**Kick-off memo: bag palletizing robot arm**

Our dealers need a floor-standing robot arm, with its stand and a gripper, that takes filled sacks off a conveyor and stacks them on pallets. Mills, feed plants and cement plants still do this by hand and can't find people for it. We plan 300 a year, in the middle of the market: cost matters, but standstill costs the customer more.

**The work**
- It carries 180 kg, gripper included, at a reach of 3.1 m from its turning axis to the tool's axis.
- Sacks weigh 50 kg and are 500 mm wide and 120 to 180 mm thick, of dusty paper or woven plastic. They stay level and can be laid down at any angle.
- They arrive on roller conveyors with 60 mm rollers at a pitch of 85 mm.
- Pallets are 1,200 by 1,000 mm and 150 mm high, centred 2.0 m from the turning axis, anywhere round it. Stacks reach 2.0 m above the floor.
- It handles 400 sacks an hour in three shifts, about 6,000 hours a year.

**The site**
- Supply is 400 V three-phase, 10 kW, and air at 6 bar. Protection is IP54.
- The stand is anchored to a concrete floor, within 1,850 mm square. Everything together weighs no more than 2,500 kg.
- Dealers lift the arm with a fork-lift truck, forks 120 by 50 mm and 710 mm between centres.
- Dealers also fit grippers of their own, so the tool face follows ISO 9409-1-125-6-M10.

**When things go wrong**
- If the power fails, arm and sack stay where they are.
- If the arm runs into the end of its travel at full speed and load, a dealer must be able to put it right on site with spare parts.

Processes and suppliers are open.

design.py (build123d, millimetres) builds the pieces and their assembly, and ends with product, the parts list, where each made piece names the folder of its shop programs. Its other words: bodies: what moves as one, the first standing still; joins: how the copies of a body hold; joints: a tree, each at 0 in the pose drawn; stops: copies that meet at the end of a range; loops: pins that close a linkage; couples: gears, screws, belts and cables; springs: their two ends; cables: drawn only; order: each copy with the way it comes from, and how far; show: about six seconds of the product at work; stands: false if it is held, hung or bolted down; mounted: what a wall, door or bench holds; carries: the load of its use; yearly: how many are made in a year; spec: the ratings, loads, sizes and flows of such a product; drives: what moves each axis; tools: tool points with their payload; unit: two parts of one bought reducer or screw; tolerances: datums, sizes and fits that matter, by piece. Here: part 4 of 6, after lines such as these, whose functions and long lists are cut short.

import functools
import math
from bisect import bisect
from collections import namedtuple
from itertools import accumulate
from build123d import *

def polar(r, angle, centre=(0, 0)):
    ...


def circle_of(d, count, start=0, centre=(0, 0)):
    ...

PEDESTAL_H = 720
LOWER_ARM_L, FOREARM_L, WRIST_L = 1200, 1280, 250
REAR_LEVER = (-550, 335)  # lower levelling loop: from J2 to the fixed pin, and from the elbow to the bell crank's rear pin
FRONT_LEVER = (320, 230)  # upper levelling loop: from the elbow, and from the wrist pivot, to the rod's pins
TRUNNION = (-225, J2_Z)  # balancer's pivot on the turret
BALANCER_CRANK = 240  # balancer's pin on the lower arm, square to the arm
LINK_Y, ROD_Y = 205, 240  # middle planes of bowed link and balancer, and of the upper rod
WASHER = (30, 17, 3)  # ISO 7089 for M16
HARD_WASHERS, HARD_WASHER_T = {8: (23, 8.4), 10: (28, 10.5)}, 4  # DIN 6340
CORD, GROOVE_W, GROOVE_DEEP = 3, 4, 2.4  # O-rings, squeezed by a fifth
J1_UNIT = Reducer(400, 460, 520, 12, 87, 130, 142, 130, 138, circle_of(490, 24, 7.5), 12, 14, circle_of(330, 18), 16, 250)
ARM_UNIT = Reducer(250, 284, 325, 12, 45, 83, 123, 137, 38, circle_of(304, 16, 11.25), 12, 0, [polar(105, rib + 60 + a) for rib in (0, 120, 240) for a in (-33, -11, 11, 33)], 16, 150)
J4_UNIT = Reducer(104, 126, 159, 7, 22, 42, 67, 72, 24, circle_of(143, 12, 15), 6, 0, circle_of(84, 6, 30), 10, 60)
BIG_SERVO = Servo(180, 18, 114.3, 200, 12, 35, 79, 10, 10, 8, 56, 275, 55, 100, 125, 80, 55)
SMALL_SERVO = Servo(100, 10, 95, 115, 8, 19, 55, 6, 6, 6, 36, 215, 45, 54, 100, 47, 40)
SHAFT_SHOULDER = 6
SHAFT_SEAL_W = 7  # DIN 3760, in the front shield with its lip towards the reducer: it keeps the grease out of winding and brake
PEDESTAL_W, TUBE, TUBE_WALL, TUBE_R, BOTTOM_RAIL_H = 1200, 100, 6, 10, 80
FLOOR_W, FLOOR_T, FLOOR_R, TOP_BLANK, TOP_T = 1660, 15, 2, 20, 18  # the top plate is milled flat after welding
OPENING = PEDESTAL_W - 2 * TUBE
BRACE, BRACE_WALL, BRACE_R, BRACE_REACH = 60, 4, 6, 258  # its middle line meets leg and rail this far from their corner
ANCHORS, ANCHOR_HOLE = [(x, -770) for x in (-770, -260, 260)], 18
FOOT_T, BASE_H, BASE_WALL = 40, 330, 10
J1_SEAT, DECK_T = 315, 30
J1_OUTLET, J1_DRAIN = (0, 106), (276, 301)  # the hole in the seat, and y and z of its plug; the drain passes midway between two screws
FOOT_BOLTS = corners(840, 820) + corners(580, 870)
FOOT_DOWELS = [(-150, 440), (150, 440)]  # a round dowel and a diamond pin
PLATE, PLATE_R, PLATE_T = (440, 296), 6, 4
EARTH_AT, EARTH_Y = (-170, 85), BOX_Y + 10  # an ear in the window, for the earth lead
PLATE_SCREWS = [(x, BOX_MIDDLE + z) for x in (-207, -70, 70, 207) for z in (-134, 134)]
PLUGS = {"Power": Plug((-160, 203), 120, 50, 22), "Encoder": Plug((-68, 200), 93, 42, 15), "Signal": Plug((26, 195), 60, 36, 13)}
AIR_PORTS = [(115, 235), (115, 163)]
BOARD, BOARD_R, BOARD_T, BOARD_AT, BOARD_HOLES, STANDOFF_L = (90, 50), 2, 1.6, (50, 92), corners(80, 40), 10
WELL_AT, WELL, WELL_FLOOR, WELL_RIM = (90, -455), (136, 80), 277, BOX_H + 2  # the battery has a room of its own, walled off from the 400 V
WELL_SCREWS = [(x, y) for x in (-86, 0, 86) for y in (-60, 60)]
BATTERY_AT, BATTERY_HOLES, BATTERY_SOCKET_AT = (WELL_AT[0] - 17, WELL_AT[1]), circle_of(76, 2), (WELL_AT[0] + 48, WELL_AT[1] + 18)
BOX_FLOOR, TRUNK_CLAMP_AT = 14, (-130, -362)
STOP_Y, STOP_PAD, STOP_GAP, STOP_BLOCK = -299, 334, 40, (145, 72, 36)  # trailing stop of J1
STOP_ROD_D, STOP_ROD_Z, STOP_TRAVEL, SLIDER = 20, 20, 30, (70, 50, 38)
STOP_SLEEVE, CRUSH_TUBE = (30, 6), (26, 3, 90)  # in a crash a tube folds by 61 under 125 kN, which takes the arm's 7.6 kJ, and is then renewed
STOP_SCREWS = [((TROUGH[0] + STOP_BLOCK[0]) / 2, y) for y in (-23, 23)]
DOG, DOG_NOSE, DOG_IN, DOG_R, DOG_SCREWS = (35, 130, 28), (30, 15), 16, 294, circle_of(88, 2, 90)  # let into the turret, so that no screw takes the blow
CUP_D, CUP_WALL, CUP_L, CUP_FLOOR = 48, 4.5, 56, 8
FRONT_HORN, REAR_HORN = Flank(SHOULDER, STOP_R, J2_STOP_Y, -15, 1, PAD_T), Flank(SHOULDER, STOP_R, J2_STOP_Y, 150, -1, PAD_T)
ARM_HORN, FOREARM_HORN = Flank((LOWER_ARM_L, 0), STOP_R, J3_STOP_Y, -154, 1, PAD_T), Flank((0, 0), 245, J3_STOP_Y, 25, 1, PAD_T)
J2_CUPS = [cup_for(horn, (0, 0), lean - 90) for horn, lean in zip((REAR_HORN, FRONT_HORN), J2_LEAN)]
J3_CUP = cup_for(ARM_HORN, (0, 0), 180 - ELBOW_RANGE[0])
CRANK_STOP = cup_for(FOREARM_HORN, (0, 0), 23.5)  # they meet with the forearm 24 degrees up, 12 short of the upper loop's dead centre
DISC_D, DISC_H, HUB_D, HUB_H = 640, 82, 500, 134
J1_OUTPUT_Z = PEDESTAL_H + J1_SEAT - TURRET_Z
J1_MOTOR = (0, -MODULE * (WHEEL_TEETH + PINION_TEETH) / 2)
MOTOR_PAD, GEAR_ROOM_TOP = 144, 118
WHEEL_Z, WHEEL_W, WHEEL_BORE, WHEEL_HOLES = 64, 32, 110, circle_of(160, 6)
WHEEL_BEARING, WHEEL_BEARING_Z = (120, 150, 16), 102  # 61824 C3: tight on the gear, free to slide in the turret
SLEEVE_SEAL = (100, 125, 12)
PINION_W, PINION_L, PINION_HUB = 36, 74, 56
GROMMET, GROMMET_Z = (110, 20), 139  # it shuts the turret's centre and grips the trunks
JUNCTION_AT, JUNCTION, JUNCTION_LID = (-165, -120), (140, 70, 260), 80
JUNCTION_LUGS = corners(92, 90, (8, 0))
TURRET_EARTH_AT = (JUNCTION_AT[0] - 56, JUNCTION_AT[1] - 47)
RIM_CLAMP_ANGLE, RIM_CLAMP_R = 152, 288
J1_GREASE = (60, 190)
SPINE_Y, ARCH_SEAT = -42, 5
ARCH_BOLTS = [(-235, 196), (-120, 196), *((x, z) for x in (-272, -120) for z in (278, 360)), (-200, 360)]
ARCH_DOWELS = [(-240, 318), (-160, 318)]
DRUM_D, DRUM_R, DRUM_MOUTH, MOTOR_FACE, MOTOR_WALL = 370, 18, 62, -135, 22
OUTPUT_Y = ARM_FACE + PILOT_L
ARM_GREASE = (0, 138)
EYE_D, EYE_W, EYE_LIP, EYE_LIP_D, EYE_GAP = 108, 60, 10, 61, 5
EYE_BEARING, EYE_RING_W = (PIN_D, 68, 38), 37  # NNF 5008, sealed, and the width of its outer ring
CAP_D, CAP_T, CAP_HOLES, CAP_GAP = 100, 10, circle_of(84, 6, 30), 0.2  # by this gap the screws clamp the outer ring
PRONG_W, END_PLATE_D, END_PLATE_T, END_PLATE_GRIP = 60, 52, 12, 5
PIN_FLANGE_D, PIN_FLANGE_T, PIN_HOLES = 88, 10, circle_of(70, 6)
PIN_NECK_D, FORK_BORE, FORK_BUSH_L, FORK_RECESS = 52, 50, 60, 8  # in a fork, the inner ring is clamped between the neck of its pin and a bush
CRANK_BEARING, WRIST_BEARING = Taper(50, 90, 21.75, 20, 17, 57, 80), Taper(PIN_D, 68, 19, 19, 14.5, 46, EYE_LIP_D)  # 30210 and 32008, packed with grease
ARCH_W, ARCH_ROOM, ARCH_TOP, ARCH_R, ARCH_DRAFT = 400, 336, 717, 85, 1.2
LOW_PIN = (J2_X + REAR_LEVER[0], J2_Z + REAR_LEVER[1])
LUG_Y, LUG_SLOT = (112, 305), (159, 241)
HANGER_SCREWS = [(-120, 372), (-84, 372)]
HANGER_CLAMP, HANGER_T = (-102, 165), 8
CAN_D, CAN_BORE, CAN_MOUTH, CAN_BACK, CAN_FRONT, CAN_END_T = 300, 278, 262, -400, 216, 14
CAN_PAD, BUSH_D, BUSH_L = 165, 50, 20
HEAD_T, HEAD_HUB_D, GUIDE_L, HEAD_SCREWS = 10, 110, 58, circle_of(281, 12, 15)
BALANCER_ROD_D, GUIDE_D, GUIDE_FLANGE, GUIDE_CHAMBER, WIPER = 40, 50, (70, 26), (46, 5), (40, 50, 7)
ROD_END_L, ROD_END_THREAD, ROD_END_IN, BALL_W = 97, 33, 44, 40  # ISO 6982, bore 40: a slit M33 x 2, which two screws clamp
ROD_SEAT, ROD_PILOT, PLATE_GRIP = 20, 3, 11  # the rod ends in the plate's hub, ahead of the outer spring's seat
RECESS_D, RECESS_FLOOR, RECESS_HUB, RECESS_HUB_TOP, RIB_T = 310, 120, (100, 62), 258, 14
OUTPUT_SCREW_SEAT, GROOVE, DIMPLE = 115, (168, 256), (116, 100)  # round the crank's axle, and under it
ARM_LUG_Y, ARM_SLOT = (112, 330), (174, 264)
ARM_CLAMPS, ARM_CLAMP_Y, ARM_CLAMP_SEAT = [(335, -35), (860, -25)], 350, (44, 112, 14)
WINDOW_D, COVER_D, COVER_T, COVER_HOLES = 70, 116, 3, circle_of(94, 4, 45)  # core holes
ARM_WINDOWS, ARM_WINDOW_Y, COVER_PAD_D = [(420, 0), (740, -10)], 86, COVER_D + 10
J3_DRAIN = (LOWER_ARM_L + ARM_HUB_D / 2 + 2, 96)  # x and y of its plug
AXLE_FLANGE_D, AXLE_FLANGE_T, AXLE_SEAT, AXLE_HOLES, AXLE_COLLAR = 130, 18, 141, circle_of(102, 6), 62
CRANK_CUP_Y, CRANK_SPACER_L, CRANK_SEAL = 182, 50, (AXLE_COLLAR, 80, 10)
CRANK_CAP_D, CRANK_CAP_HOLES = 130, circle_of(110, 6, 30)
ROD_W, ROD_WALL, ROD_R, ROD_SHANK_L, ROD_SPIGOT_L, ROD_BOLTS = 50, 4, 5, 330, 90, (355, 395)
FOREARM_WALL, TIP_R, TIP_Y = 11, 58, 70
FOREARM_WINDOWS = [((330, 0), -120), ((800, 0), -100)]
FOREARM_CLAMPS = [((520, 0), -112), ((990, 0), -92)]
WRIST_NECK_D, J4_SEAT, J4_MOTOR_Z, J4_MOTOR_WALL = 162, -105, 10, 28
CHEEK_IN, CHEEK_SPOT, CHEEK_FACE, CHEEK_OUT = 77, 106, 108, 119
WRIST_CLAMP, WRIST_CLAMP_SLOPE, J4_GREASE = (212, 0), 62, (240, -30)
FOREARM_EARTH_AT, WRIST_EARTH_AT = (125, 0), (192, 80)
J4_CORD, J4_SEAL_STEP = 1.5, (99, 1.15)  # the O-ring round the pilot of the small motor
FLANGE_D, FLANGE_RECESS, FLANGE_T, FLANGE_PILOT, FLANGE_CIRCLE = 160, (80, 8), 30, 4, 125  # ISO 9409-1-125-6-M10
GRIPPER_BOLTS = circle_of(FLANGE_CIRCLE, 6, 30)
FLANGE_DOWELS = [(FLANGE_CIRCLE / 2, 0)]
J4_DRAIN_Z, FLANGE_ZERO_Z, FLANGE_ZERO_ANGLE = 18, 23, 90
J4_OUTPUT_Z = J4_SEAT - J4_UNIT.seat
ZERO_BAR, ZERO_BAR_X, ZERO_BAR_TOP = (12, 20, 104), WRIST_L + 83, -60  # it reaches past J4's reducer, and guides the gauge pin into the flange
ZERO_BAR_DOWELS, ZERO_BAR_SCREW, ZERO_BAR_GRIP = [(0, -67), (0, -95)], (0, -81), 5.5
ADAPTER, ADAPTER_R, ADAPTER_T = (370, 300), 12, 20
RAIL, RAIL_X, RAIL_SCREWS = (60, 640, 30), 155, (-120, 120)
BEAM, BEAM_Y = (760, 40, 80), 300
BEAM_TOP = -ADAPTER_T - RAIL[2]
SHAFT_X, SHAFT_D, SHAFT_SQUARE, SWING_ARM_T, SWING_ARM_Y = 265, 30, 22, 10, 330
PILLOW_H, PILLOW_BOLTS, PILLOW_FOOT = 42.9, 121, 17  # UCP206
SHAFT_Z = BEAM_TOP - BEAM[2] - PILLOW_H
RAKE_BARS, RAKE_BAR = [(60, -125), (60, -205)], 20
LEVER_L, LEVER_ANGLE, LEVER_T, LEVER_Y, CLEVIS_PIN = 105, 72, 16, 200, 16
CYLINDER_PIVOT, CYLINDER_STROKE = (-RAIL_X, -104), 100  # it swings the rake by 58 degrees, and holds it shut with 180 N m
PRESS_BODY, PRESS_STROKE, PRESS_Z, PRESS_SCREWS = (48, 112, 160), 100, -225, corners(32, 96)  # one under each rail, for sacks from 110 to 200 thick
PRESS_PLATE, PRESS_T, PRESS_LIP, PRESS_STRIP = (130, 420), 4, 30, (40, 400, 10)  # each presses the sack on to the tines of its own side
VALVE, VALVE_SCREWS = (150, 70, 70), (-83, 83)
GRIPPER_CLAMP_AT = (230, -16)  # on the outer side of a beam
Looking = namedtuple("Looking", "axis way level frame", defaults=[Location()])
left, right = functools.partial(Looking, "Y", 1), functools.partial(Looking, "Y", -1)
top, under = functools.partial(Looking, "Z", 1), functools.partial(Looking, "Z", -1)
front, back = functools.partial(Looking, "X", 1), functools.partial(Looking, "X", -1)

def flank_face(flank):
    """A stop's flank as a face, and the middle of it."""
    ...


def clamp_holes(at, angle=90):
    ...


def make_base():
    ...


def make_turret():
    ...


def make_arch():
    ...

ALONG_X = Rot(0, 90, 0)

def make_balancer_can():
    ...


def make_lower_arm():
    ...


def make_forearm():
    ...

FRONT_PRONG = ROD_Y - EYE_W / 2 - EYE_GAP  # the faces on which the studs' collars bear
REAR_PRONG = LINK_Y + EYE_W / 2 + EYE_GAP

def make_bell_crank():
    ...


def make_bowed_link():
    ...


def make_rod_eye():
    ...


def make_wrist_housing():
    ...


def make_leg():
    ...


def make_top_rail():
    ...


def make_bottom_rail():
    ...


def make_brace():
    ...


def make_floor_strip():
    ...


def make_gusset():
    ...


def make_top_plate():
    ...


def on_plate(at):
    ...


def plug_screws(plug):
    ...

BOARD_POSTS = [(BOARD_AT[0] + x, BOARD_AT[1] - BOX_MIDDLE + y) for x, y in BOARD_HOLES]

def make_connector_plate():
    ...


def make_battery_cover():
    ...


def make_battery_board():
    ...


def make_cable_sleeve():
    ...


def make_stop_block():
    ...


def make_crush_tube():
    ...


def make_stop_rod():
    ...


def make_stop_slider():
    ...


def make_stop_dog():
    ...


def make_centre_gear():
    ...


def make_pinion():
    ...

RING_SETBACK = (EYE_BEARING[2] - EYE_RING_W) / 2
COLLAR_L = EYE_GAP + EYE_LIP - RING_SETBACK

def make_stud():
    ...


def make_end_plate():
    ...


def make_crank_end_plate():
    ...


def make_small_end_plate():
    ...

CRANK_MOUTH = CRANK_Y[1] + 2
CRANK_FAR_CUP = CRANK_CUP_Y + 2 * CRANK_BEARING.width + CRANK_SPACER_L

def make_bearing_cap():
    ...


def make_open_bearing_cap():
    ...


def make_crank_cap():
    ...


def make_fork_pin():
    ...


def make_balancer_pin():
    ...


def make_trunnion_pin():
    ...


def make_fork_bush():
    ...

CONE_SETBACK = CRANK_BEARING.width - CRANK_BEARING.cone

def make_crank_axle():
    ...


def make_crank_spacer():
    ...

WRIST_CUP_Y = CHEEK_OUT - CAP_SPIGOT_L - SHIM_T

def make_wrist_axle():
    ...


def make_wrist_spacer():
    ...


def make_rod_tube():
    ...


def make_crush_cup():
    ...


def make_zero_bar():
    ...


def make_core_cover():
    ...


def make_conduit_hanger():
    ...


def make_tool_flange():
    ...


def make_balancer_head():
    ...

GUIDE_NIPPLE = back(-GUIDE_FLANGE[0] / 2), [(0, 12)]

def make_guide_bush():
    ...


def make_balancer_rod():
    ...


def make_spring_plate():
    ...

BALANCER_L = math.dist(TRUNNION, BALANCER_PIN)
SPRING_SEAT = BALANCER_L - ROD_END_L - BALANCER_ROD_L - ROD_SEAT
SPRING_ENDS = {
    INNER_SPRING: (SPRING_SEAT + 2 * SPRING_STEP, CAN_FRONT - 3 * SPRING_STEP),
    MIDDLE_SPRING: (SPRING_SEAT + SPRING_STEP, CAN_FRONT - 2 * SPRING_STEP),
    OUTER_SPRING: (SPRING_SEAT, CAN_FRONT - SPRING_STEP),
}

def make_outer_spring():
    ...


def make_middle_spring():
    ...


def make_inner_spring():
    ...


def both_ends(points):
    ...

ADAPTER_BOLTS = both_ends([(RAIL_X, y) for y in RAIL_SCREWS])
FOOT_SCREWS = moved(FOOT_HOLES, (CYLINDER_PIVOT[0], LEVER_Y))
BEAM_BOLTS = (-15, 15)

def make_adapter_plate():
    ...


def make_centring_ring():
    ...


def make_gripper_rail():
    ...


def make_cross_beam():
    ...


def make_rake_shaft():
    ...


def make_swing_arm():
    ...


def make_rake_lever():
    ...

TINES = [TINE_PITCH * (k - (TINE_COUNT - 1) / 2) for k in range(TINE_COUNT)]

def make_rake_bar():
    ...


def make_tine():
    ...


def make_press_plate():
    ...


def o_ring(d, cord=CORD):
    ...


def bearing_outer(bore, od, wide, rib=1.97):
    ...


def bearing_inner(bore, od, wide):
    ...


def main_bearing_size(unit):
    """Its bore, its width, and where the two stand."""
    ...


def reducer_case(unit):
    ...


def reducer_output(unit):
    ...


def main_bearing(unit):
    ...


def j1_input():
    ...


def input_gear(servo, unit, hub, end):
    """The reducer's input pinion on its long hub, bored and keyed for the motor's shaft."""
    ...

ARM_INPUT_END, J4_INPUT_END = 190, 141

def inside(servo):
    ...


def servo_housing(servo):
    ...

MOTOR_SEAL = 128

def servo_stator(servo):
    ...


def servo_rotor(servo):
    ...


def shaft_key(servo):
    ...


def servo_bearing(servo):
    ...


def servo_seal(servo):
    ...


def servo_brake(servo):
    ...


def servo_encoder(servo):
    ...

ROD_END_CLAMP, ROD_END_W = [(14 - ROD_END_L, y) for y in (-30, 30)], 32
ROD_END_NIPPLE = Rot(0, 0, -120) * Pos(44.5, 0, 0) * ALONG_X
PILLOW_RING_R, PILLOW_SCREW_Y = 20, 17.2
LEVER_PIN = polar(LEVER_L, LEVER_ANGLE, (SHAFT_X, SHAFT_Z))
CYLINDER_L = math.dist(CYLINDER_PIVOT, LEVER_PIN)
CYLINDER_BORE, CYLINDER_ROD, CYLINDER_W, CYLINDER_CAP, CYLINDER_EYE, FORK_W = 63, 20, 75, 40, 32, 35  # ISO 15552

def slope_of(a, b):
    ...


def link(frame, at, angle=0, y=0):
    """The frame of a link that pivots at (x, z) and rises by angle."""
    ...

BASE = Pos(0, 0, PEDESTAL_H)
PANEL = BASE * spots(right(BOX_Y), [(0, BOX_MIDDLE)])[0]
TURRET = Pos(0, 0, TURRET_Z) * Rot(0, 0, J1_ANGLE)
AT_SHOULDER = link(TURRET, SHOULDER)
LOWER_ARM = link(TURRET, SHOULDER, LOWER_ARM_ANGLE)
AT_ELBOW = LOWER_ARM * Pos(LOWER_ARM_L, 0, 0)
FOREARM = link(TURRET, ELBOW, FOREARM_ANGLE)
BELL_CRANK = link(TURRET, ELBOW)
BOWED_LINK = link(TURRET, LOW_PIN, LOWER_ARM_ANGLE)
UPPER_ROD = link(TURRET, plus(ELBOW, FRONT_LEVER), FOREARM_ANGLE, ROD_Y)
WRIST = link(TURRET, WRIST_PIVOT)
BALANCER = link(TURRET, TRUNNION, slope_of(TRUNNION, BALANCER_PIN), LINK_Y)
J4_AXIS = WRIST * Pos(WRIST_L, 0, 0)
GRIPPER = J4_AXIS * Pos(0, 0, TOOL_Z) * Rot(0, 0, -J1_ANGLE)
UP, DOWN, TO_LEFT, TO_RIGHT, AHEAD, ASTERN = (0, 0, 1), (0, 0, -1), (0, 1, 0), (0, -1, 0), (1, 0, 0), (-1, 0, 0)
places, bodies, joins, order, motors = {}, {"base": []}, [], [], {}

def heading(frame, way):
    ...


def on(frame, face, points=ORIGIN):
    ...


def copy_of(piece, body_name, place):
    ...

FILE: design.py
def fit(steps, piece, body_name, where, way=UP, travel=60):
    """Places copies of a piece and adds their step; way is where they come from, in the piece's own frame."""
    names = []
    for place in where if isinstance(where, list) else [where]:
        names.append(name := copy_of(piece, body_name, place))
        if len(names) > 1 and math.dist(steps[-1]["from"], heading(place, way)) < 1e-4:
            steps[-1]["put"].append(name)
        else:
            steps.append({"put": [name], "from": heading(place, way), "travel": travel})
    return names if isinstance(where, list) else names[0]


def fit_unit(steps, parts, frame, way=UP, travel=60):
    """A bought unit goes in whole; parts are (piece, body, place)."""
    names = [copy_of(*part) for part in parts]
    steps.append({"put": names, "from": heading(frame, way), "travel": travel})
    return names


def fit_group(steps, name, built, frame, way, travel):
    steps += [{"group": name, "steps": built}, {"put": ["@" + name], "from": heading(frame, way), "travel": travel}]


def screws(steps, size, length, body_name, where, further=0, locked=False):
    """Short screws stretch too little to stay tight by themselves, and are always locked."""
    return fit(steps, f"Screw M{size}x{length}" + ", thread lock" * (locked or length < 3.3 * size), body_name, where, UP, length + size + 5 + further)


def gripper_screws(steps, size, length, where, further=0):
    """Hardened washers spread the preload on the gripper's aluminium, to 90 MPa at most; its loads reverse, so the screws are locked."""
    fit(steps, f"Hard washer M{size}", "gripper", where, UP, 20 + further)
    screws(steps, size, length, "gripper", [place * Pos(0, 0, HARD_WASHER_T) for place in where], further, locked=True)


def join(kind, one, *others):
    joins.extend([one, other, kind] for other in others)


def fit_reducer(steps, name, unit, case, output, way, extra=()):
    """case and output are (body, frame); each part is turned with the link that carries it."""
    parts = [(f"{name} reducer case", *case), (f"{name} reducer output", *output), (f"{name} reducer O-ring", case[0], case[1] * Pos(0, 0, unit.seat + 7))]
    parts += [(f"{name} reducer main bearing", case[0], case[1] * Pos(0, 0, z)) for z in main_bearing_size(unit)[2]]
    parts += [(f"{name} reducer face O-ring", output[0], output[1] * Pos(0, 0, GROOVE_DEEP / 2))]
    return fit_unit(steps, [*parts, *extra], case[1], way, unit.tail + 100)


def fit_servo(steps, axis, servo, body_name, frame, gear, turn=0):
    """The motor gets its key and gear on the bench, and is then screwed to its seat; turn brings the gear into mesh."""
    motors[axis], shaft = (servo, body_name, frame), frame * Rot(0, 0, turn)
    size, rotor, lay, bench = "Large" if servo is BIG_SERVO else "Small", f"{axis} rotor", inside(servo), []
    parts = [(f"{size} servo {part}", body_name, frame) for part in ("housing", "stator", "brake", "encoder")] + [(f"{size} servo rotor", rotor, shaft)]
    parts += [(f"{size} servo bearing", body_name, frame * Pos(0, 0, z)) for z in (lay.shield, lay.rear - lay.wide)]
    parts += [(f"{size} servo shaft seal", body_name, frame * Pos(0, 0, -SHAFT_SEAL_W))]
    parts += [("Large servo O-ring", body_name, frame * Pos(0, 0, -GROOVE_DEEP / 2))] * (servo is BIG_SERVO)
    fit_unit(bench, parts, frame)
    fit(bench, f"{size} shaft key", rotor, shaft, AHEAD, 15)
    fit(bench, gear, rotor, shaft, UP, 90)
    if gear == "J1 pinion":
        fit_end_plate(bench, rotor, frame * Pos(0, 0, SHAFT_SHOULDER + PINION_L))
    else:
        screws(bench, servo.shaft_screw, 130 if servo is BIG_SERVO else 100, rotor, frame * Pos(0, 0, ARM_INPUT_END if servo is BIG_SERVO else J4_INPUT_END))
    fit_group(steps, f"{axis} motor", bench, frame, DOWN, 300)
    screws(steps, servo.screw, 40 if servo is BIG_SERVO else 25, body_name, on(frame, under(-servo.flange), circle_of(servo.circle, 4, 45)))


def fit_end_plate(steps, body_name, place, piece="End plate"):
    fit(steps, piece, body_name, place, UP, 40)
    screws(steps, 10, 25, body_name, place * Pos(0, 0, END_PLATE_GRIP))


def fit_cap(steps, piece, body_name, place, holes=CAP_HOLES):
    fit(steps, piece, body_name, place)
    screws(steps, 5, 16, body_name, on(place, top(CAP_T - 5.5), holes))


def fit_pin(steps, piece, body_name, place):
    fit(steps, piece, body_name, place, UP, 220)
    screws(steps, 6, 16, body_name, on(place, top(PIN_FLANGE_T - 6.5), PIN_HOLES))


def fit_stud(steps, body_name, place):
    fit(steps, "Stud", body_name, place)
    fit_end_plate(steps, body_name, on(place, under(END_PLATE_T - PRONG_W))[0])


def fit_eye_bearing(steps, eye_body, pin_body, place):
    """place is on the face of the prong, looking at the eye."""
    at = place * Pos(0, 0, COLLAR_L)
    fit_unit(steps, [("Eye bearing outer ring", eye_body, at * Pos(0, 0, RING_SETBACK)), ("Eye bearing inner ring", pin_body, at)], at)


def close_eye(steps, eye_body, pin_body, place):
    fit_eye_bearing(steps, eye_body, pin_body, place)
    fit_end_plate(steps, pin_body, place * Pos(0, 0, COLLAR_L + EYE_BEARING[2]))
    fit_cap(steps, "Bearing cap", eye_body, place * Pos(0, 0, EYE_GAP + EYE_W + CAP_GAP))


def fit_taper(steps, name, housing_body, axle_body, place, way):
    return fit_unit(steps, [(f"{name} bearing cup", housing_body, place), (f"{name} bearing cone", axle_body, place)], place, way, 130)


def fit_nipple(steps, body_name, where):
    fit(steps, "Grease nipple", body_name, where, UP, 20)


def fit_drain(steps, body_name, where):
    fit(steps, "Drain plug", body_name, where, UP, 20)


def fit_cup(steps, body_name, frame, flank):
    seat = on(frame, *flank_face(flank))[0]
    fit(steps, "Crush cup", body_name, seat, UP, 30)
    screws(steps, 10, 30, body_name, seat * Pos(0, 0, CUP_FLOOR), CUP_L)


def fit_pad(steps, casting_name, body_name, frame, flank):
    join("glue", casting_name, *fit(steps, "Stop pad", body_name, on(frame, *flank_face(flank)), UP, 20))


def fit_clamp(steps, body_name, place):
    fit(steps, "Conduit clamp", body_name, place)
    screws(steps, 6, 16, body_name, on(place, top(8), clamp_holes((0, 0), 0)))


def fit_cover(steps, body_name, place):
    fit(steps, "Core cover", body_name, place)
    screws(steps, 6, 12, body_name, on(place, top(COVER_T), COVER_HOLES))


# ---------------------------------------------------------------- pedestal: MAG fillet welds
SIDES = [Rot(0, 0, 90 * k) for k in range(4)]
LEG_AT, RAIL_UNDER = (PEDESTAL_W - TUBE) / 2, PEDESTAL_H - TOP_T - TUBE
frame_steps = []
strips = [fit(frame_steps, "Floor strip", "base", turn) for turn in SIDES]
legs = fit(frame_steps, "Leg", "base", [turn * Pos(-LEG_AT, -LEG_AT, FLOOR_T) for turn in SIDES])
bottom_rails = [fit(frame_steps, "Bottom rail", "base", turn * Pos(-OPENING / 2, -LEG_AT, FLOOR_T + BOTTOM_RAIL_H / 2) * Rot(90, 90, 0), ASTERN, 120) for turn in SIDES]
top_rails = [fit(frame_steps, "Top rail", "base", turn * Pos(-OPENING / 2, -LEG_AT, RAIL_UNDER + TUBE / 2) * ALONG_X, ASTERN, 120) for turn in SIDES]
braces = fit(frame_steps, "Brace", "base", [turn * Pos(0, -PEDESTAL_W / 2 + TUBE_R + BRACE / 2, 0) * Rot(0, 0, flip) * Pos((BRACE_REACH - OPENING) / 2, 0, RAIL_UNDER - BRACE_REACH / 2) * Rot(0, 225, 0) for turn in SIDES for flip in (0, 180)], ASTERN, 100)
gussets = fit(frame_steps, "Gusset", "base", [turn * place * Rot(90, 0, 0) * Pos(0, 0, -FLOOR_T / 2) for turn in SIDES for place in (Pos(-LEG_AT, -PEDESTAL_W / 2, FLOOR_T) * Rot(0, 0, -90), Pos(-PEDESTAL_W / 2, -LEG_AT, FLOOR_T) * Rot(0, 0, 180))], TO_LEFT)
top_plate = fit(frame_steps, "Top plate", "base", Pos(0, 0, PEDESTAL_H - TOP_T))
for k in range(4):
    after = (k + 1) % 4
    join("weld", strips[k], strips[after], legs[k], bottom_rails[k], gussets[2 * k], gussets[2 * k + 1])
    join("weld", legs[k], bottom_rails[k], top_rails[k], braces[2 * k], gussets[2 * k], gussets[2 * k + 1])
    join("weld", legs[after], bottom_rails[k], top_rails[k], braces[2 * k + 1])
    join("weld", top_rails[k], braces[2 * k], braces[2 * k + 1], top_plate)
order += frame_steps
anchor_places = [turn * Pos(*p) for turn in SIDES for p in ANCHORS]
anchors = fit(order, "Floor anchor", "base", anchor_places, UP, 110)
fit(order, "Washer M16", "base", [at * Pos(0, 0, FLOOR_T) for at in anchor_places], UP, 100)
fit(order, "Nut M16", "base", [at * Pos(0, 0, FLOOR_T + WASHER[2]) for at in anchor_places], UP, 100)

# ---------------------------------------------------------------- base, J1 and turret
column, bench = [], []

J1_FACE = TURRET * Pos(0, 0, J1_OUTPUT_Z)
fit_reducer(column, "J1", J1_UNIT, ("turret", J1_FACE), ("base", BASE * Pos(0, 0, J1_SEAT)), UP, [("J1 reducer input", "centre gear", J1_FACE)])
centre_gear = fit(column, "Centre gear", "centre gear", TURRET * Pos(0, 0, WHEEL_Z))
screws(column, 8, 35, "centre gear", on(TURRET, top(WHEEL_Z + WHEEL_W - 10), WHEEL_HOLES))
gear_rings = fit_unit(column, [(f"Centre gear bearing {part} ring", body_name, TURRET * Pos(0, 0, WHEEL_BEARING_Z)) for part, body_name in (("outer", "turret"), ("inner", "centre gear"))], TURRET)
turret = fit(bench, "Turret", "turret", TURRET)
join("press", turret, fit(bench, "Sleeve seal", "turret", on(TURRET, under(WHEEL_BEARING_Z + WHEEL_BEARING[2] + SLEEVE_SEAL[2] + 3))[0], UP, 160))
join("press", centre_gear, gear_rings[1])
fit_group(column, "turret", bench, TURRET, UP, 200)
screws(column, 12, 50, "turret", on(J1_FACE, under(J1_UNIT.collar + J1_UNIT.sink), J1_UNIT.case_holes))
DOG_SEAT = on(TURRET, under(DOG_IN), [(DOG_R, 0)])[0]
fit(column, "Stop dog", "turret", DOG_SEAT)
screws(column, 16, 50, "turret", on(DOG_SEAT, top(DOG[2] - 17), DOG_SCREWS))
bench, stop = [], []
base = fit(bench, "Base", "base", BASE)
join("press", base, fit(bench, "Cable sleeve", "base", BASE * Pos(0, 0, J1_SEAT - DECK_T), UP, 130))
fit_drain(bench, "base", on(BASE, left(J1_DRAIN[0]), [(0, J1_DRAIN[1])]))
STOP = BASE * Pos(0, STOP_Y, STOP_PAD)
STOP_ENDS = [STOP * Rot(0, 0, flip) for flip in (0, 180)]
fit(stop, "Stop rod", "base", STOP * Pos(0, 0, STOP_ROD_Z) * ALONG_X)
slider = fit(stop, "Stop slider", "stop slider", STOP, AHEAD, 240)
sleeve_places = [end * Pos(STOP_TRAVEL + SLIDER[0] / 2, 0, STOP_ROD_Z) * ALONG_X for end in STOP_ENDS]
stop_sleeves = fit(stop, "Stop sleeve", "base", sleeve_places, UP, 140)
join("press", "Stop rod-1", *stop_sleeves)
fit(stop, "Crush tube", "base", [place * Pos(0, 0, STOP_SLEEVE[1]) for place in sleeve_places], UP, 140)
stop_places = [end * Pos(STOP_GAP, 0, 0) for end in STOP_ENDS]
fit(stop, "Stop block", "base", stop_places, AHEAD, 150)
fit_group(bench, "trailing stop", stop, STOP, UP, 80)
screws(bench, 10, 40, "base", [at for place in stop_places for at in on(place, top(STOP_BLOCK[2] - 11), STOP_SCREWS)])
fit_group(column, "base", bench, BASE, DOWN, 280)
screws(column, 16, 50, "base", on(BASE, under(J1_SEAT - DECK_T + 1), J1_UNIT.output_holes))
join("press", turret, fit(column, "Cable grommet", "turret", TURRET * Pos(0, 0, GROMMET_Z), UP, 40))
join("press", top_plate, *fit(order, "Dowel 16x40", "base", on(BASE, top(-TOP_T), FOOT_DOWELS[:1])))
join("press", top_plate, *fit(order, "Diamond pin 16x40", "base", on(BASE, top(-TOP_T), FOOT_DOWELS[1:])))
fit_group(order, "column", column, BASE, UP, 100)
screws(order, 20, 70, "base", on(BASE, top(FOOT_T - 16), FOOT_BOLTS), 330)
fit(order, "Nut M20", "base", on(BASE, under(-TOP_T), FOOT_BOLTS), UP, 40)

# ---------------------------------------------------------------- arch, J2 and lower arm
join("press", turret, *fit(order, "Dowel 12x30", "turret", on(TURRET, left(ARCH_SEAT - 16), ARCH_DOWELS[:1])))
join("press", turret, *fit(order, "Diamond pin 12x30", "turret", on(TURRET, left(ARCH_SEAT - 16), ARCH_DOWELS[1:])))
arch = fit(order, "Arch", "turret", TURRET, TO_LEFT)
screws(order, 16, 75, "turret", on(TURRET, right(SPINE_Y + 2), ARCH_BOLTS))
fit_servo(order, "J1", BIG_SERVO, "turret", on(TURRET, under(MOTOR_PAD), [J1_MOTOR])[0] * Rot(0, 0, -90), "J1 pinion", 180)
fit_nipple(order, "turret", on(TURRET, top(HUB_H), [J1_GREASE]))
for flank in (FRONT_HORN, REAR_HORN):
    fit_pad(order, turret, "turret", TURRET, flank)


def fit_arm_reducer(steps, housing_body, housing, arm_end):
    fit_reducer(steps, "Arm", ARM_UNIT, (housing_body, on(housing, right(OUTPUT_Y))[0]), ("lower arm", on(arm_end, right(OUTPUT_Y))[0]), DOWN)
    screws(steps, 12, 60, housing_body, on(housing, left(OUTPUT_Y - ARM_UNIT.collar), ARM_UNIT.case_holes))
    fit_nipple(steps, housing_body, on(housing, right(MOTOR_FACE), [ARM_GREASE]))


def screw_to_output(arm_end):
    """Washers of 300 HV keep the heads of these 12.9 screws from sinking into the aluminium."""
    fit(order, "Washer M16", "lower arm", on(arm_end, left(OUTPUT_SCREW_SEAT), ARM_UNIT.output_holes))
    screws(order, 16, 60, "lower arm", on(arm_end, left(OUTPUT_SCREW_SEAT + WASHER[2]), ARM_UNIT.output_holes))


fit_arm_reducer(order, "turret", AT_SHOULDER, LOWER_ARM)
bench = []
lower_arm = fit(bench, "Lower arm", "lower arm", LOWER_ARM)
for place in on(LOWER_ARM, right(ARM_WINDOW_Y), ARM_WINDOWS):
    fit_cover(bench, "lower arm", place)
for flank in J2_CUPS:
    fit_cup(bench, "lower arm", LOWER_ARM, flank)
fit_pad(bench, lower_arm, "lower arm", LOWER_ARM, ARM_HORN)
fit_drain(bench, "lower arm", on(LOWER_ARM, left(RECESS_FLOOR)) + on(LOWER_ARM, front(J3_DRAIN[0]), [(J3_DRAIN[1], 0)]))
fit_group(order, "lower arm", bench, LOWER_ARM, TO_LEFT, 100)
screw_to_output(LOWER_ARM)
fit_servo(order, "J2", BIG_SERVO, "turret", on(AT_SHOULDER, left(MOTOR_FACE))[0], "Arm reducer input gear")

# ---------------------------------------------------------------- balancer
spring_pack, cartridge = [], []
CAN_AXIS = BALANCER * ALONG_X
fit(cartridge, "Balancer rod", "balancer rod", CAN_AXIS * Pos(0, 0, BALANCER_L - ROD_END_L))
fit(cartridge, "Spring plate", "balancer rod", CAN_AXIS * Pos(0, 0, SPRING_SEAT), DOWN)
screws(cartridge, 20, 50, "balancer rod", on(CAN_AXIS, under(SPRING_SEAT + ROD_SEAT - PLATE_GRIP)))
springs = {fit(cartridge, name, "balancer", CAN_AXIS * Pos(0, 0, ends[0]), UP, 730): ends for name, ends in zip(("Inner spring", "Middle spring", "Outer spring"), SPRING_ENDS.values())}
bench = []
GUIDE = CAN_AXIS * Pos(0, 0, CAN_FRONT + HEAD_T)
head = fit(bench, "Balancer head", "balancer", CAN_AXIS * Pos(0, 0, CAN_FRONT))
join("press", fit(bench, "Guide bush", "balancer", GUIDE), head, fit(bench, "Rod wiper", "balancer", GUIDE * Pos(0, 0, GUIDE_FLANGE[1] - WIPER[2])))
fit_nipple(bench, "balancer", on(GUIDE, *GUIDE_NIPPLE))
fit_group(cartridge, "balancer head", bench, CAN_AXIS, UP, 300)
can = fit(spring_pack, "Balancer can", "balancer", BALANCER)
join("press", can, *fit(spring_pack, "Trunnion bush", "balancer", on(BALANCER, left(CAN_PAD - BUSH_L)) + on(BALANCER, right(BUSH_L - CAN_PAD))))
fit_group(spring_pack, "spring cartridge", cartridge, CAN_AXIS, UP, 500)
screws(spring_pack, 8, 25, "balancer", on(CAN_AXIS, top(CAN_FRONT + HEAD_T), HEAD_SCREWS))
ROD_END = BALANCER * Pos(BALANCER_L, 0, 0) * Rot(-90, 0, 0)
fit_unit(spring_pack, [("Rod end housing", "balancer rod", ROD_END), ("Rod end ball", "lower arm", ROD_END)], ROD_END, AHEAD)
screws(spring_pack, 10, 25, "balancer rod", on(ROD_END, top(ROD_END_W / 2 - 3), ROD_END_CLAMP))
fit_nipple(spring_pack, "balancer rod", ROD_END * ROD_END_NIPPLE)
ARM_BUSH = on(LOWER_ARM, right(LINK_Y - BALL_W / 2), [(0, BALANCER_CRANK)])[0]
fit(order, "Fork bush", "lower arm", ARM_BUSH, DOWN, 220)
fit_group(order, "balancer", spring_pack, BALANCER, ASTERN, 800)
for face in (left(LINK_Y + ARCH_W / 2), right(LINK_Y - ARCH_W / 2)):
    fit_pin(order, "Trunnion pin", "turret", on(TURRET, face, [TRUNNION])[0])
fit_pin(order, "Balancer pin", "lower arm", on(LOWER_ARM, left(ARM_LUG_Y[1] - FORK_RECESS), [(0, BALANCER_CRANK)])[0])
fit_end_plate(order, "lower arm", ARM_BUSH * Pos(0, 0, FORK_BUSH_L), "Small end plate")

# ---------------------------------------------------------------- J3 and forearm
bench = []
forearm = fit(bench, "Forearm", "forearm", FOREARM)
fit_arm_reducer(bench, "forearm", FOREARM, AT_ELBOW)
for at, y in FOREARM_WINDOWS:
    fit_cover(bench, "forearm", on(FOREARM, right(y), [at])[0])
fit_cup(bench, "forearm", FOREARM, J3_CUP)
fit_pad(bench, forearm, "forearm", FOREARM, FOREARM_HORN)
fit_group(order, "forearm", bench, FOREARM, TO_RIGHT, 100)
screw_to_output(AT_ELBOW)
fit_servo(order, "J3", BIG_SERVO, "forearm", on(FOREARM, left(MOTOR_FACE))[0], "Arm reducer input gear")

# ---------------------------------------------------------------- bell crank and bowed link
fit(order, "Crank axle", "lower arm", on(AT_ELBOW, left(AXLE_SEAT))[0])
screws(order, 10, 30, "lower arm", on(AT_ELBOW, left(AXLE_SEAT + AXLE_FLANGE_T - 10.5), AXLE_HOLES))
bench = []
REAR_STUD, FRONT_STUD = on(BELL_CRANK, right(REAR_PRONG), [REAR_LEVER])[0], on(BELL_CRANK, left(FRONT_PRONG), [FRONT_LEVER])[0]
crank = fit(bench, "Bell crank", "bell crank", BELL_CRANK)
join("press", crank, fit(bench, "Crank seal", "bell crank", on(BELL_CRANK, left(CRANK_CUP_Y - CRANK_SEAL[2] - 4.5))[0], UP, 140))
fit_stud(bench, "bell crank", REAR_STUD)
fit_stud(bench, "bell crank", FRONT_STUD)
fit_cup(bench, "bell crank", BELL_CRANK, CRANK_STOP)
bow = []
LOW_EYE = on(BOWED_LINK, right(REAR_PRONG))[0]
fit(bow, "Bowed link", "bowed link", BOWED_LINK)
fit_eye_bearing(bow, "bowed link", "turret", LOW_EYE)
fit_cap(bow, "Open bearing cap", "bowed link", LOW_EYE * Pos(0, 0, EYE_GAP + EYE_W + CAP_GAP))
fit_group(order, "bowed link", bow, TURRET, UP, 200)
fit_pin(order, "Fork pin", "turret", on(TURRET, left(LUG_Y[1] - FORK_RECESS), [LOW_PIN])[0])
ARCH_BUSH = LOW_EYE * Pos(0, 0, COLLAR_L + EYE_BEARING[2])
fit(order, "Fork bush", "turret", ARCH_BUSH, UP, 90)
fit_end_plate(order, "turret", ARCH_BUSH * Pos(0, 0, FORK_BUSH_L), "Small end plate")
fit_group(order, "bell crank", bench, BELL_CRANK, TO_LEFT, 220)
fit_taper(order, "Crank", "bell crank", "lower arm", on(BELL_CRANK, left(CRANK_CUP_Y))[0], UP)
fit(order, "Crank spacer", "lower arm", on(AT_ELBOW, left(CRANK_CUP_Y + CRANK_BEARING.width))[0], UP, 110)
fit_taper(order, "Crank", "bell crank", "lower arm", on(BELL_CRANK, right(CRANK_FAR_CUP))[0], DOWN)
fit_end_plate(order, "lower arm", on(AT_ELBOW, left(CRANK_FAR_CUP - CONE_SETBACK))[0], "Crank end plate")
fit(order, "Crank shim", "bell crank", on(BELL_CRANK, left(CRANK_FAR_CUP)))
fit_cap(order, "Crank cap", "bell crank", on(BELL_CRANK, left(CRANK_MOUTH))[0], CRANK_CAP_HOLES)
close_eye(order, "bowed link", "bell crank", on(BOWED_LINK, right(REAR_PRONG), [(LOWER_ARM_L, 0)])[0])

# ---------------------------------------------------------------- wrist, J4 and upper rod
bench = []
WRIST_STUD = on(WRIST, left(FRONT_PRONG), [FRONT_LEVER])[0]
J4_FACE, TOOL = J4_AXIS * Pos(0, 0, J4_OUTPUT_Z), GRIPPER
wrist = fit(bench, "Wrist housing", "wrist", WRIST)
fit_stud(bench, "wrist", WRIST_STUD)
fit_reducer(bench, "J4", J4_UNIT, ("wrist", J4_FACE), ("gripper", TOOL * Pos(0, 0, FLANGE_T)), DOWN)
screws(bench, 6, 35, "wrist", on(J4_FACE, under(J4_UNIT.collar), J4_UNIT.case_holes))
flange = fit(bench, "Tool flange", "gripper", TOOL, DOWN)
screws(bench, 10, 25, "gripper", on(TOOL, under(FLANGE_T - 11), J4_UNIT.output_holes))
fit_drain(bench, "gripper", on(TOOL, back(1 - FLANGE_D / 2), [(0, J4_DRAIN_Z)]))
join("press", wrist, *fit(bench, "Dowel 6x20", "wrist", on(WRIST, front(ZERO_BAR_X - 10), ZERO_BAR_DOWELS[1:])))
join("press", wrist, fit(bench, "Diamond pin 6x20", "wrist", on(WRIST, front(ZERO_BAR_X - 10), ZERO_BAR_DOWELS)[0] * Rot(0, 0, 90)))
fit(bench, "Zero bar", "wrist", WRIST * Pos(ZERO_BAR_X, 0, 0), AHEAD)
screws(bench, 6, 16, "wrist", on(WRIST, front(ZERO_BAR_X + ZERO_BAR_GRIP), [ZERO_BAR_SCREW]))
fit(bench, "J4 motor O-ring", "wrist", J4_AXIS * Pos(0, 0, J4_MOTOR_Z - J4_SEAL_STEP[1] / 2), UP, 150)
fit_servo(bench, "J4", SMALL_SERVO, "wrist", on(J4_AXIS, under(J4_MOTOR_Z))[0], "J4 reducer input gear")
fit_nipple(bench, "wrist", on(WRIST, right(-CHEEK_SPOT), [J4_GREASE]))
fit_group(order, "wrist", bench, WRIST, DOWN, 400)
join("press", forearm, fit(order, "Wrist axle", "forearm", on(WRIST, left(0))[0], UP, 260))
for face in (left, right):
    outward = on(WRIST, face(0))[0]
    fit(order, "Wrist spacer", "forearm", outward * Pos(0, 0, TIP_Y))
    join("press", wrist, fit(order, "Wrist seal", "wrist", outward * Pos(0, 0, CHEEK_IN + 0.5)))
    fit_taper(order, "Wrist", "wrist", "forearm", on(outward, under(WRIST_CUP_Y))[0], DOWN)
    fit_end_plate(order, "forearm", outward * Pos(0, 0, WRIST_CUP_Y), "Small end plate")
    fit(order, "Wrist shim", "wrist", outward * Pos(0, 0, WRIST_CUP_Y))
    fit_cap(order, "Bearing cap", "wrist", outward * Pos(0, 0, CHEEK_OUT))
bench = []
rod_ends = [UPPER_ROD * Rot(180, 0, 0), UPPER_ROD * Pos(FOREARM_L, 0, 0) * Rot(0, 0, 180)]
fit(bench, "Rod tube", "upper rod", UPPER_ROD)
fit(bench, "Rod eye", "upper rod", rod_ends, ASTERN, 110)
rod_bolts = [(x, 0) for bolt in ROD_BOLTS for x in (bolt, FOREARM_L - bolt)]
screws(bench, 10, 65, "upper rod", on(UPPER_ROD, left(ROD_W / 2), rod_bolts))
fit(bench, "Lock nut M10", "upper rod", on(UPPER_ROD, right(-ROD_W / 2), rod_bolts), UP, 25)
fit_group(order, "upper rod", bench, UPPER_ROD, TO_LEFT, 100)
for place, pin_body in zip(on(UPPER_ROD, left(FRONT_PRONG - ROD_Y), [(0, 0), (FOREARM_L, 0)]), ("bell crank", "wrist")):
    close_eye(order, "upper rod", pin_body, place)

# ---------------------------------------------------------------- harness fittings and connector plate
JUNCTION_BOX = on(TURRET, top(MOTOR_PAD), [JUNCTION_AT])[0]
fit(order, "Junction box", "turret", JUNCTION_BOX, TO_RIGHT, 120)
screws(order, 6, 12, "turret", on(JUNCTION_BOX, top(4), JUNCTION_LUGS))
HANGER = on(TURRET, right(LINK_Y + ARCH_W / 2 + 2 + HANGER_T))[0]
CLAMPS = [
    ("turret", on(TURRET, top(DISC_H - 1), [polar(RIM_CLAMP_R, RIM_CLAMP_ANGLE)])[0] * Rot(0, 0, -7)),
    ("turret", on(HANGER, top(HANGER_T), [HANGER_CLAMP])[0] * Rot(0, 0, -90)),
    *[("lower arm", at * Rot(0, 0, -90)) for at in on(LOWER_ARM, left(ARM_CLAMP_Y), ARM_CLAMPS)],
    *[("forearm", on(FOREARM, right(y), [at])[0] * Rot(0, 0, -90)) for at, y in FOREARM_CLAMPS],
    ("wrist", on(WRIST, right(-CHEEK_SPOT), [WRIST_CLAMP])[0] * Rot(0, 0, WRIST_CLAMP_SLOPE - 90)),
]
fit(order, "Post clamp", *CLAMPS[0], UP, 15)
bench = []
fit(bench, "Conduit hanger", "turret", HANGER)
fit_clamp(bench, *CLAMPS[1])
fit_group(order, "hanger", bench, TURRET, TO_LEFT, 80)
screws(order, 8, 20, "turret", on(HANGER, under(0), HANGER_SCREWS))
for clamp in CLAMPS[2:6]:
    fit_clamp(order, *clamp)
fit(order, "Post clamp", *CLAMPS[6], UP, 15)
TRUNK_CLAMP = on(BASE, top(BOX_FLOOR), [TRUNK_CLAMP_AT])[0]
fit(order, "Post clamp", "base", TRUNK_CLAMP, UP, 100)
EARTHS = {
    "base": on(BASE, right(EARTH_Y), [EARTH_AT])[0] * Rot(0, 0, 90),
    "turret": on(TURRET, top(MOTOR_PAD), [TURRET_EARTH_AT])[0] * Rot(0, 0, 195),
    "forearm": on(FOREARM, right(MOTOR_FACE), [FOREARM_EARTH_AT])[0],
    "wrist": on(WRIST, right(-CHEEK_SPOT), [WRIST_EARTH_AT])[0],
}
for body_name, place in EARTHS.items():
    fit(order, "Earth lug", body_name, place)
    screws(order, 6, 12, body_name, on(place, top(2)))
fit(order, "Plate O-ring", "base", PANEL * Pos(0, 0, -GROOVE_DEEP / 2))
bench = []
fit(bench, "Connector plate", "base", PANEL)
for name, plug in PLUGS.items():
    fit(bench, f"{name} socket", "base", on(PANEL, top(PLATE_T), [on_plate(plug.at)]))
    screws(bench, 4, 10, "base", on(PANEL, top(PLATE_T + 5), plug_screws(plug)))
AIR = on(PANEL, top(PLATE_T), [on_plate(p) for p in AIR_PORTS])
fit(bench, "Air elbow", "base", AIR)
fit(bench, "Thin nut M12", "base", on(PANEL, under(0), [on_plate(p) for p in AIR_PORTS]))
fit(bench, "Standoff", "base", on(PANEL, under(0), BOARD_POSTS))
BOARD_PLACE = on(PANEL, under(-STANDOFF_L), [on_plate(BOARD_AT)])[0]
fit(bench, "Battery board", "base", BOARD_PLACE)
screws(bench, 3, 6, "base", on(BOARD_PLACE, top(BOARD_T), BOARD_HOLES))
fit_group(order, "connector plate", bench, PANEL, UP, 80)
screws(order, 6, 16, "base", on(PANEL, top(PLATE_T), [on_plate(p) for p in PLATE_SCREWS]))
for name, plug in PLUGS.items():  # a lever that is swung over the hood's pins locks it
    join("snap", f"{name} socket-1", fit(order, f"{name} plug", "base", on(PANEL, top(PLATE_T), [on_plate(plug.at)])[0]))
BATTERY, BATTERY_SOCKET = on(BASE, top(WELL_FLOOR), [BATTERY_AT, BATTERY_SOCKET_AT])
WELL_MOUTH = on(BASE, top(WELL_RIM), [WELL_AT])[0]
fit(order, "Battery socket", "base", BATTERY_SOCKET, UP, 80)
fit(order, "Encoder battery", "base", BATTERY)
screws(order, 4, 10, "base", on(BATTERY, top(4), BATTERY_HOLES), 50)
fit(order, "Cover O-ring", "base", WELL_MOUTH * Pos(0, 0, -GROOVE_DEEP / 2))
fit(order, "Battery cover", "base", WELL_MOUTH)
screws(order, 6, 16, "base", on(WELL_MOUTH, top(PLATE_T), WELL_SCREWS))

# ---------------------------------------------------------------- gripper
hand = []
HALVES = {"right": GRIPPER, "left": GRIPPER * Rot(0, 0, 180)}
adapter = fit(hand, "Adapter plate", "gripper", GRIPPER)
join("press", adapter, *fit(hand, "Dowel 10x24", "gripper", on(GRIPPER, top(-16), FLANGE_DOWELS)))
fit(hand, "Centring ring", "gripper", on(GRIPPER, top(-FLANGE_RECESS[1])))
fit(hand, "Gripper rail", "gripper", [half * Pos(RAIL_X, 0, -ADAPTER_T) for half in HALVES.values()], DOWN)
gripper_screws(hand, 10, 45, on(GRIPPER, top(0), ADAPTER_BOLTS))
PRESSES = {hand_side: half * Pos(RAIL_X, 0, 0) for hand_side, half in HALVES.items()}
for hand_side, press in PRESSES.items():
    fit_unit(hand, [("Press cylinder body", "gripper", press), ("Press cylinder slide", f"{hand_side} press plate", press)], press, DOWN)
    gripper_screws(hand, 8, 70, on(press, top(0), PRESS_SCREWS))
fit(hand, "Cross beam", "gripper", [half * Pos(0, BEAM_Y, BEAM_TOP) for half in HALVES.values()], DOWN)
gripper_screws(hand, 10, 55, on(GRIPPER, top(-ADAPTER_T), both_ends([(RAIL_X + x, y) for x in BEAM_BOLTS for y in (BEAM_Y, -BEAM_Y)])))
RAKES, CYLINDERS = {}, {}


def fit_clevis_pin(steps, body_name, cylinder, x):
    fit(steps, "Clevis screw", body_name, on(cylinder, right(-FORK_W / 2), [(x, 0)])[0])
    fit(steps, "Lock nut M12", body_name, on(cylinder, left(FORK_W / 2), [(x, 0)])[0], UP, 20)


for hand_side, half in HALVES.items():
    CYLINDERS[hand_side] = cylinder = link(half, CYLINDER_PIVOT, slope_of(CYLINDER_PIVOT, LEVER_PIN), LEVER_Y)
    bench = []
    fit(bench, "Cylinder foot", "gripper", link(half, CYLINDER_PIVOT, 0, LEVER_Y))
    fit_unit(bench, [("Rake cylinder barrel", f"{hand_side} barrel", cylinder), ("Rake cylinder rod", f"{hand_side} piston", cylinder)], cylinder, AHEAD)
    fit_clevis_pin(bench, "gripper", cylinder, 0)
    fit_group(hand, f"{hand_side} cylinder", bench, half, DOWN, 200)
    screws(hand, 8, 25, "gripper", on(half, under(BEAM_TOP - 10), FOOT_SCREWS), 180)

for hand_side, half in HALVES.items():
    rake_body, axle, comb = f"{hand_side} rake", [], []
    RAKES[hand_side] = rake = half * Pos(SHAFT_X, 0, SHAFT_Z)
    shaft = fit(axle, "Rake shaft", rake_body, on(rake, right(0))[0])
    join("weld", shaft, fit(axle, "Rake lever", rake_body, on(link(rake, (0, 0), LEVER_ANGLE), right(LEVER_Y + LEVER_T / 2))[0], DOWN, 260))
    blocks = [rake * Rot(0, 0, flip) * Pos(0, -BEAM_Y, 0) * Rot(0, 180, 0) for flip in (0, 180)]
    for place in blocks:
        fit_unit(axle, [("Pillow block housing", "gripper", place), ("Pillow block insert", rake_body, place)], place, TO_RIGHT, 90)
        fit(axle, "Set screw M6x6", rake_body, place * Pos(0, PILLOW_SCREW_Y, SHAFT_D / 2 + 6), UP, 15)
    fit_group(hand, f"{hand_side} shaft", axle, half, DOWN, 150)
    feet = [at for place in blocks for at in on(place, top(PILLOW_FOOT - PILLOW_H), circle_of(PILLOW_BOLTS, 2))]
    fit(hand, "Washer M16", "gripper", feet)
    screws(hand, 16, 50, "gripper", [at * Pos(0, 0, WASHER[2]) for at in feet])
    fit_clevis_pin(hand, f"{hand_side} piston", CYLINDERS[hand_side], CYLINDER_L)
    low_bar = fit(comb, "Rake bar", rake_body, link(rake, RAKE_BARS[1]))
    tines = fit(comb, "Tine", rake_body, [rake * Pos(RAKE_BARS[0][0], y, 0) for y in TINES], DOWN, 130)
    for bar in (low_bar, fit(comb, "Rake bar", rake_body, link(rake, RAKE_BARS[0]))):
        join("weld", bar, *tines)
    fit_group(hand, f"{hand_side} tines", comb, half, AHEAD, 250)
    for way in (1, -1):
        outer = on(rake, Looking("Y", way, way * (SWING_ARM_Y + SWING_ARM_T)), [(0, 0), *RAKE_BARS])
        fit(hand, "Swing arm", rake_body, on(rake, right(way * (SWING_ARM_Y + SWING_ARM_T / 2) + SWING_ARM_T / 2))[0], (0, 0, -way))
        fit_end_plate(hand, rake_body, outer[0])
        screws(hand, 8, 25, rake_body, outer[1:])
VALVES = GRIPPER * Pos(0, BEAM_Y, BEAM_TOP)
fit(hand, "Valve terminal", "gripper", VALVES, UP, 90)
screws(hand, 6, 16, "gripper", on(VALVES, top(5), [(x, 0) for x in VALVE_SCREWS]))
GRIPPER_CLAMP = on(VALVES, left(BEAM[1] / 2), [GRIPPER_CLAMP_AT])[0]
fit(hand, "Post clamp", "gripper", GRIPPER_CLAMP, UP, 15)
fit_group(order, "gripper", hand, GRIPPER, DOWN, 60)
gripper_screws(order, 10, 40, on(GRIPPER, under(-ADAPTER_T), GRIPPER_BOLTS), 190)
for hand_side, press in PRESSES.items():
    bench, plate_body, face = [], f"{hand_side} press plate", under(PRESS_Z - PRESS_T)
    join("glue", fit(bench, "Press plate", plate_body, press * Pos(0, 0, face.level)), *fit(bench, "Press strip", plate_body, on(press, face, circle_of(PRESS_PLATE[0] - PRESS_STRIP[0], 2))))
    fit_group(order, plate_body, bench, press, DOWN, 20)
    screws(order, 8, 16, plate_body, on(press, face, PRESS_SCREWS))


def placed(piece, shape):
    return [shape.moved(place) for place in places[piece]]


if __name__ == "__main__":
    assembly = Compound(children=[
        *placed("Floor strip", make_floor_strip()),  # Floor strip
        *placed("Leg", make_leg()),  # Leg
        *placed("Bottom rail", make_bottom_rail()),  # Bottom rail
        *placed("Top rail", make_top_rail()),  # Top rail
        *placed("Brace", make_brace()),  # Brace
        *placed("Gusset", make_gusset()),  # Gusset
        *placed("Top plate", make_top_plate()),  # Top plate
        *placed("Base", make_base()),  # Base
        *placed("Connector plate", make_connector_plate()),  # Connector plate
        *placed("Battery cover", make_battery_cover()),  # Battery cover
        *placed("Battery board", make_battery_board()),  # Battery board
        *placed("Cable sleeve", make_cable_sleeve()),  # Cable sleeve
        *placed("Stop block", make_stop_block()),  # Stop block
        *placed("Stop rod", make_stop_rod()),  # Stop rod
        *placed("Crush tube", make_crush_tube()),  # Crush tube
        *placed("Stop slider", make_stop_slider()),  # Stop slider
        *placed("Stop dog", make_stop_dog()),  # Stop dog
        *placed("Turret", make_turret()),  # Turret
        *placed("Centre gear", make_centre_gear()),  # Centre gear
        *placed("J1 pinion", make_pinion()),  # J1 pinion
        *placed("Arch", make_arch()),  # Arch
        *placed("Balancer can", make_balancer_can()),  # Balancer can
        *placed("Balancer head", make_balancer_head()),  # Balancer head
        *placed("Guide bush", make_guide_bush()),  # Guide bush
        *placed("Balancer rod", make_balancer_rod()),  # Balancer rod
        *placed("Spring plate", make_spring_plate()),  # Spring plate
        *placed("Outer spring", make_outer_spring()),  # Outer spring
        *placed("Middle spring", make_middle_spring()),  # Middle spring
        *placed("Inner spring", make_inner_spring()),  # Inner spring
        *placed("Trunnion pin", make_trunnion_pin()),  # Trunnion pin
        *placed("Fork pin", make_fork_pin()),  # Fork pin
        *placed("Balancer pin", make_balancer_pin()),  # Balancer pin
        *placed("Fork bush", make_fork_bush()),  # Fork bush
        *placed("Lower arm", make_lower_arm()),  # Lower arm
        *placed("Core cover", make_core_cover()),  # Core cover
        *placed("Crush cup", make_crush_cup()),  # Crush cup
        *placed("Forearm", make_forearm()),  # Forearm
        *placed("Bell crank", make_bell_crank()),  # Bell crank
        *placed("Bowed link", make_bowed_link()),  # Bowed link
        *placed("Rod eye", make_rod_eye()),  # Rod eye
        *placed("Rod tube", make_rod_tube()),  # Rod tube
        *placed("Wrist housing", make_wrist_housing()),  # Wrist housing
        *placed("Stud", make_stud()),  # Stud
        *placed("End plate", make_end_plate()),  # End plate
        *placed("Crank end plate", make_crank_end_plate()),  # Crank end plate
        *placed("Small end plate", make_small_end_plate()),  # Small end plate
        *placed("Bearing cap", make_bearing_cap()),  # Bearing cap
        *placed("Open bearing cap", make_open_bearing_cap()),  # Open bearing cap
        *placed("Crank cap", make_crank_cap()),  # Crank cap
        *placed("Crank axle", make_crank_axle()),  # Crank axle
        *placed("Crank spacer", make_crank_spacer()),  # Crank spacer
        *placed("Wrist axle", make_wrist_axle()),  # Wrist axle
        *placed("Wrist spacer", make_wrist_spacer()),  # Wrist spacer
        *placed("Tool flange", make_tool_flange()),  # Tool flange
        *placed("Zero bar", make_zero_bar()),  # Zero bar
        *placed("Conduit hanger", make_conduit_hanger()),  # Conduit hanger
        *placed("Adapter plate", make_adapter_plate()),  # Adapter plate
        *placed("Centring ring", make_centring_ring()),  # Centring ring
        *placed("Gripper rail", make_gripper_rail()),  # Gripper rail
        *placed("Cross beam", make_cross_beam()),  # Cross beam
        *placed("Rake shaft", make_rake_shaft()),  # Rake shaft
        *placed("Rake lever", make_rake_lever()),  # Rake lever
        *placed("Swing arm", make_swing_arm()),  # Swing arm
        *placed("Rake bar", make_rake_bar()),  # Rake bar
        *placed("Tine", make_tine()),  # Tine
        *placed("Press plate", make_press_plate()),  # Press plate
        *placed("J1 reducer case", reducer_case(J1_UNIT)),  # J1 reducer case
        *placed("J1 reducer output", reducer_output(J1_UNIT)),  # J1 reducer output
        *placed("J1 reducer main bearing", main_bearing(J1_UNIT)),  # J1 reducer main bearing
        *placed("J1 reducer O-ring", o_ring(J1_UNIT.body - GROOVE_DEEP)),  # J1 reducer O-ring
        *placed("J1 reducer face O-ring", o_ring(J1_UNIT.seal)),  # J1 reducer face O-ring
        *placed("Arm reducer case", reducer_case(ARM_UNIT)),  # Arm reducer case
        *placed("Arm reducer output", reducer_output(ARM_UNIT)),  # Arm reducer output
        *placed("Arm reducer main bearing", main_bearing(ARM_UNIT)),  # Arm reducer main bearing
        *placed("Arm reducer O-ring", o_ring(ARM_UNIT.body - GROOVE_DEEP)),  # Arm reducer O-ring
        *placed("Arm reducer face O-ring", o_ring(ARM_UNIT.seal)),  # Arm reducer face O-ring
        *placed("J4 reducer case", reducer_case(J4_UNIT)),  # J4 reducer case
        *placed("J4 reducer output", reducer_output(J4_UNIT)),  # J4 reducer output
        *placed("J4 reducer main bearing", main_bearing(J4_UNIT)),  # J4 reducer main bearing
        *placed("J4 reducer O-ring", o_ring(J4_UNIT.body - GROOVE_DEEP)),  # J4 reducer O-ring
        *placed("J4 reducer face O-ring", o_ring(J4_UNIT.seal)),  # J4 reducer face O-ring
        *placed("J1 reducer input", j1_input()),  # J1 reducer input
        *placed("Arm reducer input gear", input_gear(BIG_SERVO, ARM_UNIT, 58, ARM_INPUT_END)),  # Arm reducer input gear
        *placed("J4 reducer input gear", input_gear(SMALL_SERVO, J4_UNIT, 34, J4_INPUT_END)),  # J4 reducer input gear
        *placed("Large servo housing", servo_housing(BIG_SERVO)),  # Large servo housing
        *placed("Large servo stator", servo_stator(BIG_SERVO)),  # Large servo stator
        *placed("Large servo brake", servo_brake(BIG_SERVO)),  # Large servo brake
        *placed("Large servo encoder", servo_encoder(BIG_SERVO)),  # Large servo encoder
        *placed("Large servo rotor", servo_rotor(BIG_SERVO)),  # Large servo rotor
        *placed("Large servo bearing", servo_bearing(BIG_SERVO)),  # Large servo bearing
        *placed("Large servo shaft seal", servo_seal(BIG_SERVO)),  # Large servo shaft seal
        *placed("Large shaft key", shaft_key(BIG_SERVO)),  # Large shaft key
        *placed("Small servo housing", servo_housing(SMALL_SERVO)),  # Small servo housing
        *placed("Small servo stator", servo_stator(SMALL_SERVO)),  # Small servo stator
        *placed("Small servo brake", servo_brake(SMALL_SERVO)),  # Small servo brake
        *placed("Small servo encoder", servo_encoder(SMALL_SERVO)),  # Small servo encoder
        *placed("Small servo rotor", servo_rotor(SMALL_SERVO)),  # Small servo rotor
        *placed("Small servo bearing", servo_bearing(SMALL_SERVO)),  # Small servo bearing
        *placed("Small servo shaft seal", servo_seal(SMALL_SERVO)),  # Small servo shaft seal
        *placed("Small shaft key", shaft_key(SMALL_SERVO)),  # Small shaft key
        *placed("Large servo O-ring", o_ring(MOTOR_SEAL)),  # Large servo O-ring
        *placed("Eye bearing outer ring", bearing_outer(*EYE_BEARING[:2], EYE_RING_W, 1.97 - RING_SETBACK)),  # Eye bearing outer ring
        *placed("Eye bearing inner ring", bearing_inner(*EYE_BEARING)),  # Eye bearing inner ring
        *placed("Centre gear bearing outer ring", bearing_outer(*WHEEL_BEARING)),  # Centre gear bearing outer ring
